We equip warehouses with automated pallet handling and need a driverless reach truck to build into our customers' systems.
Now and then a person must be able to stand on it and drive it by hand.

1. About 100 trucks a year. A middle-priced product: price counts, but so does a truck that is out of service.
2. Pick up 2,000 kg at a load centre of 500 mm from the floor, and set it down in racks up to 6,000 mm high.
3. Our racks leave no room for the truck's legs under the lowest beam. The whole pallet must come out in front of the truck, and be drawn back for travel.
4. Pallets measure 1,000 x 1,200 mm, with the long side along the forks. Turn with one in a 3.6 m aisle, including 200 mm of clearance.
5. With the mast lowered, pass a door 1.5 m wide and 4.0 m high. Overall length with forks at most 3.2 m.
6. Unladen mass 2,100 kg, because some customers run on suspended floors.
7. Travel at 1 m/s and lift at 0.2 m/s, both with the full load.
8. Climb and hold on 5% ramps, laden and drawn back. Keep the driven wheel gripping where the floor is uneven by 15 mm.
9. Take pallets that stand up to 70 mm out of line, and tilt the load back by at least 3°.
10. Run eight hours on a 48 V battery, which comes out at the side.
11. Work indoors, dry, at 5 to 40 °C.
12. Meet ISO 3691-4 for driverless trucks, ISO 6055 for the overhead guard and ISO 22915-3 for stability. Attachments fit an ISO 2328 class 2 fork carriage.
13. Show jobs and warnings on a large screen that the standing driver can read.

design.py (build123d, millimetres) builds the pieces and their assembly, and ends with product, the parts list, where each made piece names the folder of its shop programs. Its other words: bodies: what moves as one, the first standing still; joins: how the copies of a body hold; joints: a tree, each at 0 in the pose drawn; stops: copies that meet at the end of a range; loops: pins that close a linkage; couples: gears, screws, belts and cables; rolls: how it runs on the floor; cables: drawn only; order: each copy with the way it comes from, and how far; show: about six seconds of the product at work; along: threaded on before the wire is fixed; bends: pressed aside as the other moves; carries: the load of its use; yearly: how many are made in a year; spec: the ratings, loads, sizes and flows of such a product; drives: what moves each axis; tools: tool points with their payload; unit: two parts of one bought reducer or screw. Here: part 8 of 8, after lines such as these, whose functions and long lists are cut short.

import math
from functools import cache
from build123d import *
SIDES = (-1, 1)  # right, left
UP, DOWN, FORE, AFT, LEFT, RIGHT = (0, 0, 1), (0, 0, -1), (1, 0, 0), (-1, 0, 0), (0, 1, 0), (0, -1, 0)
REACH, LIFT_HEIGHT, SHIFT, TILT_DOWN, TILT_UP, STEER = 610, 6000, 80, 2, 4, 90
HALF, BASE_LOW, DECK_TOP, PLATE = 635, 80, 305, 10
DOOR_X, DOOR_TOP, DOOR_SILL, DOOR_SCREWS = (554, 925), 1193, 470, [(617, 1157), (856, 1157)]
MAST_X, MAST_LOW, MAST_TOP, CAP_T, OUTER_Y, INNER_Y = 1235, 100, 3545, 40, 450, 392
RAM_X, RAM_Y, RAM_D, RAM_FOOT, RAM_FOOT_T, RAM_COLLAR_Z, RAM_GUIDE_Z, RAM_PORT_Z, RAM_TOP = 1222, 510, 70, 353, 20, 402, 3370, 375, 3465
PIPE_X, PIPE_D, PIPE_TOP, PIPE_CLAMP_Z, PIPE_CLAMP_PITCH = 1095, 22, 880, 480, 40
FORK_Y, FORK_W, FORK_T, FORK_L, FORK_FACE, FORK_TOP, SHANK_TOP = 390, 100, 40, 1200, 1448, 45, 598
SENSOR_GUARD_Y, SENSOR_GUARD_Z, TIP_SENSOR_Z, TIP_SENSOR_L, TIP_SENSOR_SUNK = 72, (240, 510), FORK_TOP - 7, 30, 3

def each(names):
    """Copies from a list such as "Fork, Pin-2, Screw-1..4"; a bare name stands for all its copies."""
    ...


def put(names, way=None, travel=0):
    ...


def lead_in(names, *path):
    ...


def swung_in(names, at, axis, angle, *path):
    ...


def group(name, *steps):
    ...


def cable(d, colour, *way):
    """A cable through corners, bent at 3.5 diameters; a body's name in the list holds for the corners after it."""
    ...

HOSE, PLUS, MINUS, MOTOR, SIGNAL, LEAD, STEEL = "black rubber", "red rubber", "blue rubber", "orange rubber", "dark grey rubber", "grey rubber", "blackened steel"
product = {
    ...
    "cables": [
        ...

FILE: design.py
        # those two and the hoses are drawn taut between the head clamps and the carriage's end clamps, which take their pull; from the box the leads stay behind the apron
        cable(6, SIGNAL, "fork carriage", (1205, -6, 340), (1205, -6, 445), (1205, -130, 445), (1262, -130, 445), "apron", (1262, 0, 445), (1345, 0, 460), (1408, 0, 460)),  # pallet camera
        cable(6, SIGNAL, "fork carriage", (1205, 24, 340), (1205, 24, 405), (1205, 140, 405), (1268, 140, 345), "apron", (1268, 0, 330), (1345, 0, 305), (1408, 0, 305)),  # front scanner
        cable(5, SIGNAL, "fork carriage", (1225, -6, 340), (1225, -6, 380), (1225, -160, 380), "tilt frame", (1325, -185, 294), (1325, -251.5, 294)),  # tilt sensor
        cable(5, SIGNAL, "fork carriage", (1225, 24, 340), (1225, 24, 380), (1225, 175, 380), "tilt frame", (1325, 165, 294), (1325, 226.5, 294)),  # shift encoder
        cable(5, SIGNAL, "apron", (1420, 0, 255), (1420, 0, 230)),  # 24 V and CAN of the fork box
        cable(4, SIGNAL, "apron", (1424, 20, 385), (1424, 58, 385), (1424, 58, 205), (1424, 40, 205)),  # load switch
        *[cable(4, SIGNAL, "apron", (FORK_FACE + FORK_L - TIP_SENSOR_SUNK - TIP_SENSOR_L, s * FORK_Y, TIP_SENSOR_Z), (1388, s * FORK_Y, TIP_SENSOR_Z), (1388, s * 325, TIP_SENSOR_Z), (1388, s * 325, 150),
                (1388, s * 70, 150), (1420, s * 20, 150), (1420, s * 20, 180)) for s in SIDES],  # fork tip sensors
    ],
    "order": [
        # the chassis is welded, then painted
        put("Deck"), put("Cylinder lug", DOWN, 20), put("Skirt", DOWN, 210), put("Cross member", DOWN, 20), put("Rocker beam", DOWN, 230), put("Rocker lug", DOWN, 230), put("Leg rail", DOWN, 230),
        put("Leg rib", DOWN, 180), put("Leg floor", DOWN, 90),
        group("right nose",
              put("Nose plate-1"), put("Stub axle-1", RIGHT, 40)),
        put("@right nose", UP, 250),
        group("left nose",
              put("Nose plate-2"), put("Stub axle-2", LEFT, 40)),
        put("@left nose", UP, 250), put("Leg side-1", RIGHT, 40), put("Leg side-2", LEFT, 40), put("Wheel arch-1", RIGHT, 40), put("Wheel arch-2", LEFT, 40),
        put("Fender", UP, 190), put("Scanner seat", UP, 60), put("Bumper plate", UP, 220), put("Bumper rail", UP, 250), put("Scanner tray", DOWN, 30),
        put("Battery keeper", UP, 20), put("Bulkhead", UP, 40), put("Shelf", UP, 250), put("Post bracket", UP, 250),
        put("Front wall", UP, 1150), put("Door bar", RIGHT, 30), put("Deck frame", UP, 20), put("Deck bridge", UP, 20), put("Hinge post", UP, 20), put("Hinge pin half", UP, 830),
        put("Cabinet post", UP, 20), put("Bay wall", AFT, 570), put("Cabinet frame", UP, 120), put("Cover tab-1", AFT, 240), put("Cover tab-2", LEFT, 60),
        put("Console bridge", UP, 20), put("Hose bush-1", AFT, 30), lead_in("Hose bush-2", (-12, 0, 0), (0, 20, 0)), put("Cable bush, Battery lead bush", FORE, 30),
        lead_in("Loom bush", (0, 0, 12), (-20, 0, 0)), put("Lead bush-1", FORE, 30), lead_in("Lead bush-3", (0, 12, 0), (0, 0, -200)), put("Small bush-1", (-0.99, 0.139, 0), 60), put("Small bush-2", DOWN, 240),
        lead_in("Edge lead bush", (0, -12, 0), (0, 0, -40)), lead_in("Bulkhead trim", (70, 0, 0), (0, 470, 0)), put("Front shelf trim", UP, 260),
        lead_in("Side shelf trim", (0, 0, 20), (0, -200, 0), (0, 0, 240)), lead_in("Leg lead bush-1..2", (-12, 0, 0), (0, 0, -200)),
        lead_in("Leg lead bush-3", (0, 12, 0), (0, 0, -200)), put("Counterweight", DOWN, 230), put("Counterweight screw", UP, 60),
        # the load wheels; then the rocker, which is built aside with caster and drive unit and offered up from below
        put("Wheel brake-1, Wheel brake discs-1", RIGHT, 110), put("Wheel brake-2, Wheel brake discs-2", LEFT, 110), put("Wheel brake screw-1..5", RIGHT, 110), put("Wheel brake screw-6..10", LEFT, 110),
        group("right wheel",
              put("Load hub-1, Load tyre-1"), put("Inner bearing cup-1, Inner bearing cone-1", LEFT, 60), put("Hub seal-1", LEFT, 30), put("Cone spacer-1", RIGHT, 90), put("Cone shims-1", RIGHT, 70),
              put("Outer bearing cup-1, Outer bearing cone-1", RIGHT, 70)),
        put("@right wheel", RIGHT, 110),
        group("left wheel",
              put("Load hub-2, Load tyre-2"), put("Inner bearing cup-2, Inner bearing cone-2", RIGHT, 60), put("Hub seal-2", RIGHT, 30), put("Cone spacer-2", LEFT, 90), put("Cone shims-2", LEFT, 70),
              put("Outer bearing cup-2, Outer bearing cone-2", LEFT, 70)),
        put("@left wheel", LEFT, 110), put("Axle washer-1", RIGHT, 50), put("Axle washer-2", LEFT, 50), put("Axle nut-1", RIGHT, 40), put("Axle nut-2", LEFT, 40),
        put("Hub cap-1", RIGHT, 30), put("Hub cap-2", LEFT, 30), put("Hub cap screw-1..4", RIGHT, 40), put("Hub cap screw-5..8", LEFT, 40),
        group("rocker",
              put("Drive cheek"), put("Rocker boss", RIGHT, 20), put("Caster arm", RIGHT, 120), put("Caster pad", DOWN, 160), put("Rocker rib", LEFT, 20), put("Drive plate", UP, 20),
              put("Rocker bush-1", AFT, 160), put("Rocker bush-2", FORE, 190), put("Caster shim-2", DOWN, 150), put("Caster shim-1", DOWN, 150), put("Caster plate, Caster fork, Caster wheels", DOWN, 150), put("Caster screw", UP, 290),
              group("drive unit",
                    put("Gearbox case, Gearbox input, Gearbox layshaft, Gearbox output"), put("Ring gear", UP, 80), put("Slewing inner ring, Slewing outer ring", UP, 60),
                    put("Neck screw", UP, 100), put("Drive wheel", RIGHT, 210), put("Wheel bolt", RIGHT, 170)),
              put("@drive unit", DOWN, 480), put("Slewing screw", UP, 60),
              group("steering gear",
                    put("Steering motor, Steering shaft"), put("Steering pinion", DOWN, 70), put("Pinion washer", DOWN, 20), put("Pinion screw", DOWN, 40)),
              put("@steering gear", UP, 140), put("Steering motor screw", UP, 350),
              group("traction motor",
                    put("Traction motor, Traction rotor"), put("Brake body, Brake plate, Brake leads, Brake disc", UP, 50), put("Speed encoder, Speed encoder hub", UP, 50), put("Brake screw", UP, 110)),
              put("@traction motor", UP, 400), put("Traction motor screw-1..3", UP, 420), lead_in("Traction motor screw-4", (0, 0, 45), (40, 0, 0), (0, 0, 380))),
        put("@rocker", DOWN, 900), lead_in("Rocker pin", (190, 0, 0), (0, 0, -100)), lead_in("Rocker keeper", (0, 0, 12), (60, 0, 0), (0, 0, -120)),
        lead_in("Rocker keeper screw", (40, 0, 0), (0, 0, -100)),
        # hydraulic supply, controllers and battery
        group("inverters",
              put("Heat plate"), put("Inverter", AFT, 20), put("Steering drive", AFT, 20), put("Inverter screw", AFT, 110)),
        put("@inverters", LEFT, 470), put("Heat plate screw", AFT, 550),
        group("pump set",
              put("Pump bracket"), put("Pump pad", UP, 20), put("Pump sleeve", UP, 30), put("Pump motor", UP, 20), put("Pump motor screw", DOWN, 180), put("Gear pump", DOWN, 170),
              put("Pump screw", DOWN, 180)),
        put("@pump set", LEFT, 240), lead_in("Pump bracket screw-1", (20, 0, 0), (0, 20, 0)), lead_in("Pump bracket screw-2", (20, 0, 0), (0, 20, 0)),
        lead_in("Pump bracket screw-3", (20, 0, 0), (0, 20, 0)), lead_in("Pump bracket screw-4", (20, 0, 0), (0, 20, 0)), put("Fan", LEFT, 470), put("Fan guard", LEFT, 140),
        lead_in("Fan screw-1", (30, 0, 0), (0, 140, 0)), lead_in("Fan screw-2", (30, 0, 0), (0, 30, 0)), lead_in("Valve block", (-20, 0, 0), (0, 20, 0)),
        put("Valve block screw", FORE, 50), lead_in("Pressure transducer-2", (0, 0, 20), (0, -600, 0)), lead_in("Pressure transducer-1", (0, 0, 20), (0, -560, 0)),
        group("tank",
              put("Tank shell"), put("Suction stub", FORE, 320), put("Tank wall", UP, 670), put("Tank baffle", UP, 670), put("Tank end, Tank service end", UP, 710), put("Tank boss", LEFT, 60),
              put("Tank lid", UP, 20), put("Drain plug, Sight glass", LEFT, 60), put("Oil filter", UP, 580),
              lead_in("Filter screw-1", (0, 0, 20), (-40, 0, 0)), lead_in("Filter screw-2", (0, 0, 20), (40, 0, 0)), put("Filler cap", UP, 30)),
        put("@tank", LEFT, 390), lead_in("Tank screw-1", (0, 0, 60), (0, -950, 0)), lead_in("Tank screw-2", (0, 0, 60), (0, -950, 0)),
        lead_in("Tank screw-3", (0, 0, 20), (0, 90, 0)), lead_in("Tank screw-4", (0, 0, 20), (0, 90, 0)), put("Main contactor, Main fuse", UP, 250),
        lead_in("Fuse box", (0, 0, 45), (0, -170, 0)), put("Converter, Safety controller, Computer, Network unit, Safety module, Precharge unit, Slope sensor", UP, 250),
        put("Shelf screw-1..4, Shelf screw-7..26", UP, 260),
        lead_in("Shelf screw-5", (0, 0, 45), (0, -150, 0)), lead_in("Shelf screw-6", (0, 0, 45), (0, -150, 0)), put("Board standoff", UP, 260), put("Valve board", UP, 240),
        put("Board screw", UP, 250), put("Battery runner", RIGHT, 850), lead_in("Runner screw", (0, 0, 50), (0, -720, 0)), put("Battery", RIGHT, 850), lead_in("Battery screw", (0, 0, 30), (0, -90, 0)),
        put("Battery plug", FORE, 20), put("Plug screw", FORE, 150), put("Reach encoder", FORE, 20), put("Reach encoder screw", FORE, 100),
        put("Fork scanner", DOWN, 170), lead_in("Fork scanner screw", (-25, 0, 0), (0, 0, -80)), put("Reach stop-1..2", FORE, 1380),
        lead_in("Stop screw-1", (0, 45, 0), (1370, 0, 0)), lead_in("Stop screw-2", (0, 45, 0), (1370, 0, 0)), lead_in("Stop screw-3", (0, -45, 0), (1370, 0, 0)),
        lead_in("Stop screw-4", (0, -45, 0), (1370, 0, 0)),
        # covers, controls and guard
        lead_in("Bay pocket", (-20, 0, 0), (0, 200, 0), (-20, 0, 0)), put("Pedal base, Pedal", UP, 20), put("Pedal screw", UP, 60), lead_in("Floor mat", (0, 0, 45), (-550, 0, 0)),
        group("rear door",
              put("Rear door"), put("Hinge cup half", UP, 950), put("Lock body, Lock spindle", (-0.996, 0.084, 0), 60), put("Lock nut", (0.996, -0.084, 0), 60),
              put("Louvre filter", UP, 820), put("Door seal", UP, 1210)),
        lead_in("@rear door", (0, 0, 30), (-70, 0, 0)), lead_in("Lock cam", (149.5, -12.6, 0), (0, 80, 0), (0, 0, 660)),
        lead_in("Lock screw", (149.5, -12.6, 0), (0, 80, 0), (0, 0, 660)), put("Guard post", UP, 230), lead_in("Post bolt-1..3", (0, 215, 0), (0, 0, 300)),
        lead_in("Post bolt-4..6", (0, -215, 0), (0, 0, 300)), put("Post nut-1..3", RIGHT, 60), put("Post nut-4..6", LEFT, 60), put("Stop button-2..3", FORE, 80),
        lead_in("Stop button nut-1", (-70, 0, 0), (0, 150, 0), (0, 0, 200)), lead_in("Stop button nut-2", (-70, 0, 0), (0, -150, 0), (0, 0, 200)),
        put("Shoulder base-1", AFT, 300), put("Shoulder base-2", LEFT, 170), lead_in("Arm rest screw-1", (0, 0, -70), (0, 1140, 0)),
        lead_in("Arm rest screw-2", (0, 0, -70), (0, 1140, 0)), lead_in("Arm rest screw-3", (0, 0, -70), (0, 110, 0)), lead_in("Arm rest screw-4", (0, 0, -70), (0, 110, 0)),
        put("Arm rest", AFT, 290), put("Left shoulder", LEFT, 170),
        group("right cover",
              put("Right cover"), put("Cover hook-1..2", UP, 1390), put("Grip rail", UP, 490), put("Grip flange", UP, 370), lead_in("Grip pad", (0, 0, -12), (0, 160, 0))),
        lead_in("@right cover", (0, 0, 12), (0, -200, 0)), lead_in("Grip screw-1", (-20, 0, 0), (0, 40, 0), (0, 0, 370)), lead_in("Grip screw-2", (-20, 0, 0), (0, 0, 300)),
        lead_in("Grip screw-3", (-20, 0, 0), (0, 0, 370)), put("Grip screw-4", AFT, 530),
        group("left cover",
              put("Left cover"), put("Cover hook-3..4", UP, 1240)),
        lead_in("@left cover", (0, 0, 12), (0, 200, 0)), put("Cover side screw", LEFT, 30), put("Cover screw", FORE, 30),
        group("battery door",
              put("Battery door"), put("Kick plate", UP, 910), put("Cover hook-5..6", DOWN, 80), put("Handle holder, Handle bail", RIGHT, 20), put("Handle screw", LEFT, 30)),
        swung_in("@battery door", (DOOR_X[0], -HALF, DECK_TOP), FORE, 4, (0, 0, 12), (0, -120, 0)), put("Door knob", RIGHT, 40),
        group("console",
              put("Console"), put("Wheel sensor, Wheel spindle", (0, -0.276, 0.961), 190), put("Key switch", (0, -0.276, 0.961), 120), put("Console nut", (0, 0.276, -0.961), 160),
              put("Stop button-4", (0, -0.276, 0.961), 120), put("Stop button nut-3", (0, 0.276, -0.961), 80),
              put("Instrument pod", (0, -0.276, 0.961), 110), put("Display", (0, -0.927, 0.375), 200), put("Hand wheel", (0, -0.276, 0.961), 150), put("Hub insert", FORE, 290),
              put("Knob insert", (0, -0.276, 0.961), 120), put("Hand wheel screw", FORE, 290), put("Wheel knob", (0, -0.276, 0.961), 120)),
        put("@console", UP, 200), put("Console washer", (0, -0.276, 0.961), 160), put("Console screw", (0, -0.276, 0.961), 170),
        group("front deck",
              put("Deck cover"), put("Lever base-1, Lever-1", UP, 70), put("Lever base-2, Lever-2", UP, 230), put("Lever base-3, Lever-3", UP, 230),
              put("Lever base-4, Direction lever", UP, 110), put("Stop button-1", UP, 80), put("Deck nut", DOWN, 100)),
        put("@front deck", UP, 100), put("Deck cover washer", UP, 20), put("Deck cover screw", UP, 30),
        group("canopy",
              put("Canopy"), put("Canopy slat", DOWN, 20), put("Canopy beam, Canopy rear beam", DOWN, 70), put("Canopy rib", DOWN, 70),
              put("Canopy arm", DOWN, 70), put("Lead bush-2", DOWN, 30), put("Lidar, Lidar head", UP, 20),
              put("Lidar screw", DOWN, 40), put("Warning lamp", DOWN, 70), put("Lamp screw", DOWN, 80)),
        put("@canopy", UP, 80), put("Canopy screw-1..4", RIGHT, 60), put("Canopy screw-5..8", LEFT, 60), put("Contact edge", UP, 2700), put("Rear scanner, Scanner window", UP, 20),
        put("Scanner screw", DOWN, 60), put("Reach cylinder, Reach rod", FORE, 430), lead_in("Reach pin-1", (0, -70, 0), (0, 0, -160)),
        lead_in("Reach clip-1", (0, 6, 0), (0, 0, -160)),
        # the mast is built aside and rolled into the legs
        group("mast",
              put("Reach side-1"), put("Reach cross plate", UP, 860), put("Reach side-2", UP, 190), put("Lower mast pad, Upper mast pad", FORE, 200),
              put("Reach lug", UP, 150), put("Reach support plate", UP, 720),
              put("Ram foot", UP, 650), put("Ram collar", UP, 580), put("Roller stud-1..2", RIGHT, 30), put("Roller stud-3..4", LEFT, 30),
              group("outer mast",
                    put("Right outer upright"), put("Outer tie", UP, 2510), put("Left outer upright", UP, 2110), put("Upper tie", AFT, 80), put("Ram guide", UP, 140), put("Chain bracket", AFT, 110),
                    put("Right bracket rib, Left bracket rib", UP, 430), put("Hose arm", UP, 170), put("Clamp tab", FORE, 280), put("Guide seat", UP, 130), put("Guide jaw", UP, 130),
                    put("Head plate", UP, 280), put("Head tube", LEFT, 970),
                    put("Head gusset", UP, 70)),
              put("@outer mast", UP, 880), put("Mast bolt-1..4", RIGHT, 60), put("Mast bolt-5..8", LEFT, 60), put("Roller shim-1..2", RIGHT, 50), put("Roller shim-3..4", LEFT, 50),
              put("Roller inner ring-1, Roller-1", RIGHT, 50), put("Roller inner ring-2, Roller-2", RIGHT, 50), put("Roller inner ring-3, Roller-3", LEFT, 50),
              put("Roller inner ring-4, Roller-4", LEFT, 50), put("Thrust pad-1..2", RIGHT, 20), put("Thrust pad-3..4", LEFT, 20), put("Thrust pad screw-1..2", RIGHT, 40),
              put("Thrust pad screw-3..4", LEFT, 40), put("Lift ram-1, Lift rod-1", UP, 3050), put("Lift ram-2, Lift rod-2", UP, 3050), put("Ram foot screw", DOWN, 240),
              put("Ram fitting", AFT, 40),
              group("right pipe",
                    put("Feed pipe-1"), put("Pipe clamp-1", UP, 440)),
              put("@right pipe", AFT, 480),
              group("left pipe",
                    put("Feed pipe-2"), put("Pipe clamp-2", UP, 440)),
              put("@left pipe", AFT, 480), put("Pipe clamp screw-1..2", RIGHT, 90), put("Pipe clamp screw-3..4", LEFT, 90),
              group("inner mast",
                    put("Inner upright-1"), put("Tie spacer-1, Tie spacer-3", UP, 3410), put("Inner tie", UP, 1900), put("Tie spacer-2, Tie spacer-4", UP, 1900),
                    put("Inner upright-2", UP, 1910), put("Roller stud-5..6", RIGHT, 30), put("Roller stud-7..8", LEFT, 30), put("Pulley plate", UP, 270),
                    lead_in("Pulley axle-1", (0, 30, 0), (0, 0, 20)), lead_in("Pulley axle-2", (0, -30, 0), (0, 0, 20)), put("Mast cap", UP, 20), put("Top tie", UP, 80), put("Hose keeper", AFT, 100),
                    put("Roller shim-5..6", RIGHT, 50), put("Roller shim-7..8", LEFT, 50), put("Roller inner ring-5, Roller-5", RIGHT, 50),
                    put("Roller inner ring-6, Roller-6", RIGHT, 50), put("Roller inner ring-7, Roller-7", LEFT, 50), put("Roller inner ring-8, Roller-8", LEFT, 50),
                    put("Thrust pad-5..6", RIGHT, 20), put("Thrust pad-7..8", LEFT, 20), put("Thrust pad screw-5..6", RIGHT, 40), put("Thrust pad screw-7..8", LEFT, 40),
                    group("right pulley",
                          put("Chain pulley-1"), put("Pulley bearing outer ring-1, Pulley bearing inner ring-1", RIGHT, 50)),
                    lead_in("@right pulley", (0, 100, 0), (-140, 0, 0)),
                    group("left pulley",
                          put("Chain pulley-2"), put("Pulley bearing outer ring-2, Pulley bearing inner ring-2", LEFT, 50)),
                    lead_in("@left pulley", (0, -100, 0), (-140, 0, 0)), lead_in("Pulley spacer-1", (0, 70, 0), (-140, 0, 0)), lead_in("Pulley spacer-2", (0, -70, 0), (-140, 0, 0)),
                    lead_in("Hose pulley-1", (0, 70, 0), (-140, 0, 0)), lead_in("Hose pulley-2", (0, -70, 0), (-140, 0, 0)), lead_in("Pulley clip-1", (0, 5, 0), (-140, 0, 0)),
                    lead_in("Pulley clip-2", (0, -5, 0), (-140, 0, 0))),
              put("@inner mast", UP, 3430), put("Rod screw", UP, 80),
              *[step for k, way in ((1, AFT), (2, FORE), (3, AFT), (4, FORE)) for step in (
                  lead_in(f"Guide pad-{k}", (0, 0, -140), (way[0] * 60, 0, 0)), lead_in(f"Guide shim-{k}", (0, 0, -140), (way[0] * 60, 0, 0)), put(f"Guide screw-{2 * k - 1}..{2 * k}", way, 40))],
              group("fork carriage",
                    put("Carriage low bar"), put("Tilt ram lug", UP, 20), put("Anchor bar", UP, 20), put("Carriage side", UP, 210), put("End clamp tab", AFT, 70), put("Roller stud-9..10", RIGHT, 30),
                    put("Roller stud-11..12", LEFT, 30), put("Tilt bush-1", RIGHT, 50), put("Tilt bush-2", LEFT, 50), put("Chain anchor", UP, 100),
                    lead_in("Anchor nut-3", (0, 0, -50), (-40, 0, 0)), lead_in("Anchor nut-4", (0, 0, -50), (-40, 0, 0)), lead_in("Anchor lock nut-3", (0, 0, -35), (-40, 0, 0)),
                    lead_in("Anchor lock nut-4", (0, 0, -35), (-40, 0, 0)), put("Junction box-2", UP, 300), put("Junction box screw-3..4", UP, 300),
                    put("End clamp-1, End clamp cap-1", AFT, 60), put("End clamp-2, End clamp cap-2", AFT, 60), put("End clamp screw", AFT, 70),
                    group("tilt frame",
                          put("Pusher bar"), put("Pusher lug", UP, 80), put("Tilt arm", UP, 100), put("Slide pad", UP, 80), put("Slide pad screw", FORE, 40),
                          put("Tilt ram-1, Tilt rod-1", UP, 80), put("Tilt ram-2, Tilt rod-2", UP, 80), lead_in("Tilt pin-2", (0, 70, 0), (0, 0, 20)),
                          lead_in("Tilt pin-4", (0, -70, 0), (0, 0, 20)), lead_in("Tilt clip-2", (0, -5, 0), (0, 0, 50)), lead_in("Tilt clip-4", (0, 5, 0), (0, 0, 50)),
                          put("Shift cylinder, Shift rod", UP, 210), put("Shift cylinder screw", RIGHT, 60), put("Tilt sensor, Shift encoder", FORE, 70),
                          lead_in("Arm sensor screw-1..2", (0, 40, 0), (60, 0, 0)), lead_in("Arm sensor screw-3..4", (0, -60, 0), (60, 0, 0))),
                    put("@tilt frame", FORE, 230), lead_in("Tilt pin-1", (0, 70, 0), (-20, 0, 0)), lead_in("Tilt pin-3", (0, -70, 0), (-20, 0, 0)),
                    lead_in("Tilt clip-1", (0, -5, 0), (-50, 0, 0)), lead_in("Tilt clip-3", (0, 5, 0), (-50, 0, 0)),
                    group("apron",
                          put("Apron"), put("Apron bar", UP, 410), put("Apron hanger", UP, 100), put("Shift lug", AFT, 20), put("Apron keeper", AFT, 50),
                          group("backrest",
                                put("Backrest rail"), put("Backrest post", DOWN, 20), put("Backrest bar", UP, 20), put("Backrest hoop", UP, 390)),
                          put("@backrest", FORE, 60), put("Backrest screw", FORE, 60), put("Shift bush-1", RIGHT, 50),
                          put("Shift bush-2", LEFT, 50), put("Small bush-3..4", AFT, 170)),
                    lead_in("@apron", (0, 0, 30), (130, 0, 0)), put("Tilt shaft", LEFT, 720), put("Shaft screw", UP, 40), put("Shaft lock nut", UP, 30),
                    lead_in("Shift rod bolt", (0, 45, 0), (120, 0, 0)), put("Roller shim-9..10", RIGHT, 50), put("Roller shim-11..12", LEFT, 50), put("Roller inner ring-9, Roller-9", RIGHT, 50),
                    put("Roller inner ring-10, Roller-10", RIGHT, 50), put("Roller inner ring-11, Roller-11", LEFT, 50), put("Roller inner ring-12, Roller-12", LEFT, 50),
                    put("Thrust pad-9..10", RIGHT, 20), put("Thrust pad-11..12", LEFT, 20), put("Thrust pad screw-9..10", RIGHT, 40), put("Thrust pad screw-11..12", LEFT, 40)),
              put("@fork carriage", DOWN, 970), put("Fork-1", RIGHT, 150), put("Fork-2", LEFT, 150), lead_in("Fork lock-1", (0, 0, 45), (80, 0, 0)),
              lead_in("Fork lock-2", (0, 0, 45), (80, 0, 0)), put("Fork end screw", FORE, 40), put("Sensor guard", FORE, 50), put("Sensor guard screw", FORE, 70),
              put("Pallet camera, Front scanner, Load switch, Fork box", FORE, 50),
              put("Apron sensor screw", FORE, 70), put("Tip sensor", FORE, 50),
              group("right adjuster",
                    put("Chain adjuster-1"), put("Anchor lock nut-1", DOWN, 90)),
              lead_in("@right adjuster", (0, 0, 70), (0, 120, 0), (-120, 0, 0)),
              group("left adjuster",
                    put("Chain adjuster-2"), put("Anchor lock nut-2", DOWN, 90)),
              lead_in("@left adjuster", (0, 0, 70), (0, -120, 0), (-120, 0, 0)), lead_in("Anchor nut-1", (0, 0, -45), (20, 0, 0)), lead_in("Anchor nut-2", (0, 0, -45), (20, 0, 0)),
              put("Head clamp-1, Head clamp cap-1", FORE, 20), put("Head clamp-2, Head clamp cap-2", FORE, 20), put("Side clamp-1, Side clamp cap-1", RIGHT, 20),
              put("Side clamp-2, Side clamp cap-2", RIGHT, 20), put("Side clamp-3, Side clamp cap-3", LEFT, 20), put("Side clamp-4, Side clamp cap-4", LEFT, 20),
              put("Hose clamp screw-1..4", FORE, 70), put("Hose clamp screw-5..8", RIGHT, 70), put("Hose clamp screw-9..12", LEFT, 70), put("Screen", AFT, 20),
              put("Screen screw", FORE, 120), put("Mast switch, Junction box-1", AFT, 20), put("Mast switch screw, Junction box screw-1..2", AFT, 70),
              put("Mast pane, Upper pane", AFT, 70), put("Pane washer", AFT, 70), put("Pane screw", AFT, 70), put("Lift encoder", LEFT, 20), put("Lift encoder screw", LEFT, 100)),
        put("@mast", FORE, 1390), put("Reach stop-3..4", FORE, 60), lead_in("Stop screw-5", (0, 45, 0), (690, 0, 0)), lead_in("Stop screw-6", (0, 45, 0), (690, 0, 0)),
        lead_in("Stop screw-7", (0, -45, 0), (690, 0, 0)), lead_in("Stop screw-8", (0, -45, 0), (690, 0, 0)), lead_in("Reach pin-2", (0, 70, 0), (0, 0, -20)),
        lead_in("Reach clip-2", (0, -5, 0), (0, 0, 140)), put("Leg scanner", UP, 20), put("Leg scanner screw", UP, 100),
    ],
    "show": [
        {"move": {"traction": 240}, "seconds": 1}, {"move": {"lift": 900}, "seconds": 1.2}, {"move": {"reach": REACH, "side shift": SHIFT}, "seconds": 1},
        {"move": {"lift": 1500, "tilt": -TILT_UP}, "seconds": 0.8}, {"move": {"reach": 0, "side shift": 0}, "seconds": 0.8}, {"move": {"lift": 250, "traction": 0}, "seconds": 1.2},
        {"move": {"steering": STEER, "tilt": 0}, "seconds": 0.6}, {"move": {"steering": 0, "lift": 0}, "seconds": 0.6},
    ],
    "spec": {"grams": 2100000, "size": [None, 1306, MAST_TOP], "volts": 48, "run_hours": 8,
             "flows": [{"of": "oil", "bar": 180, "in": (PIPE_X, s * RAM_Y, PIPE_TOP - 10), "out": (RAM_X - 55, s * RAM_Y, RAM_PORT_Z), "bore": 12} for s in SIDES],
             "loads": [{"in": pipe, "bar": 180} for pipe in each("Feed pipe")]},
}
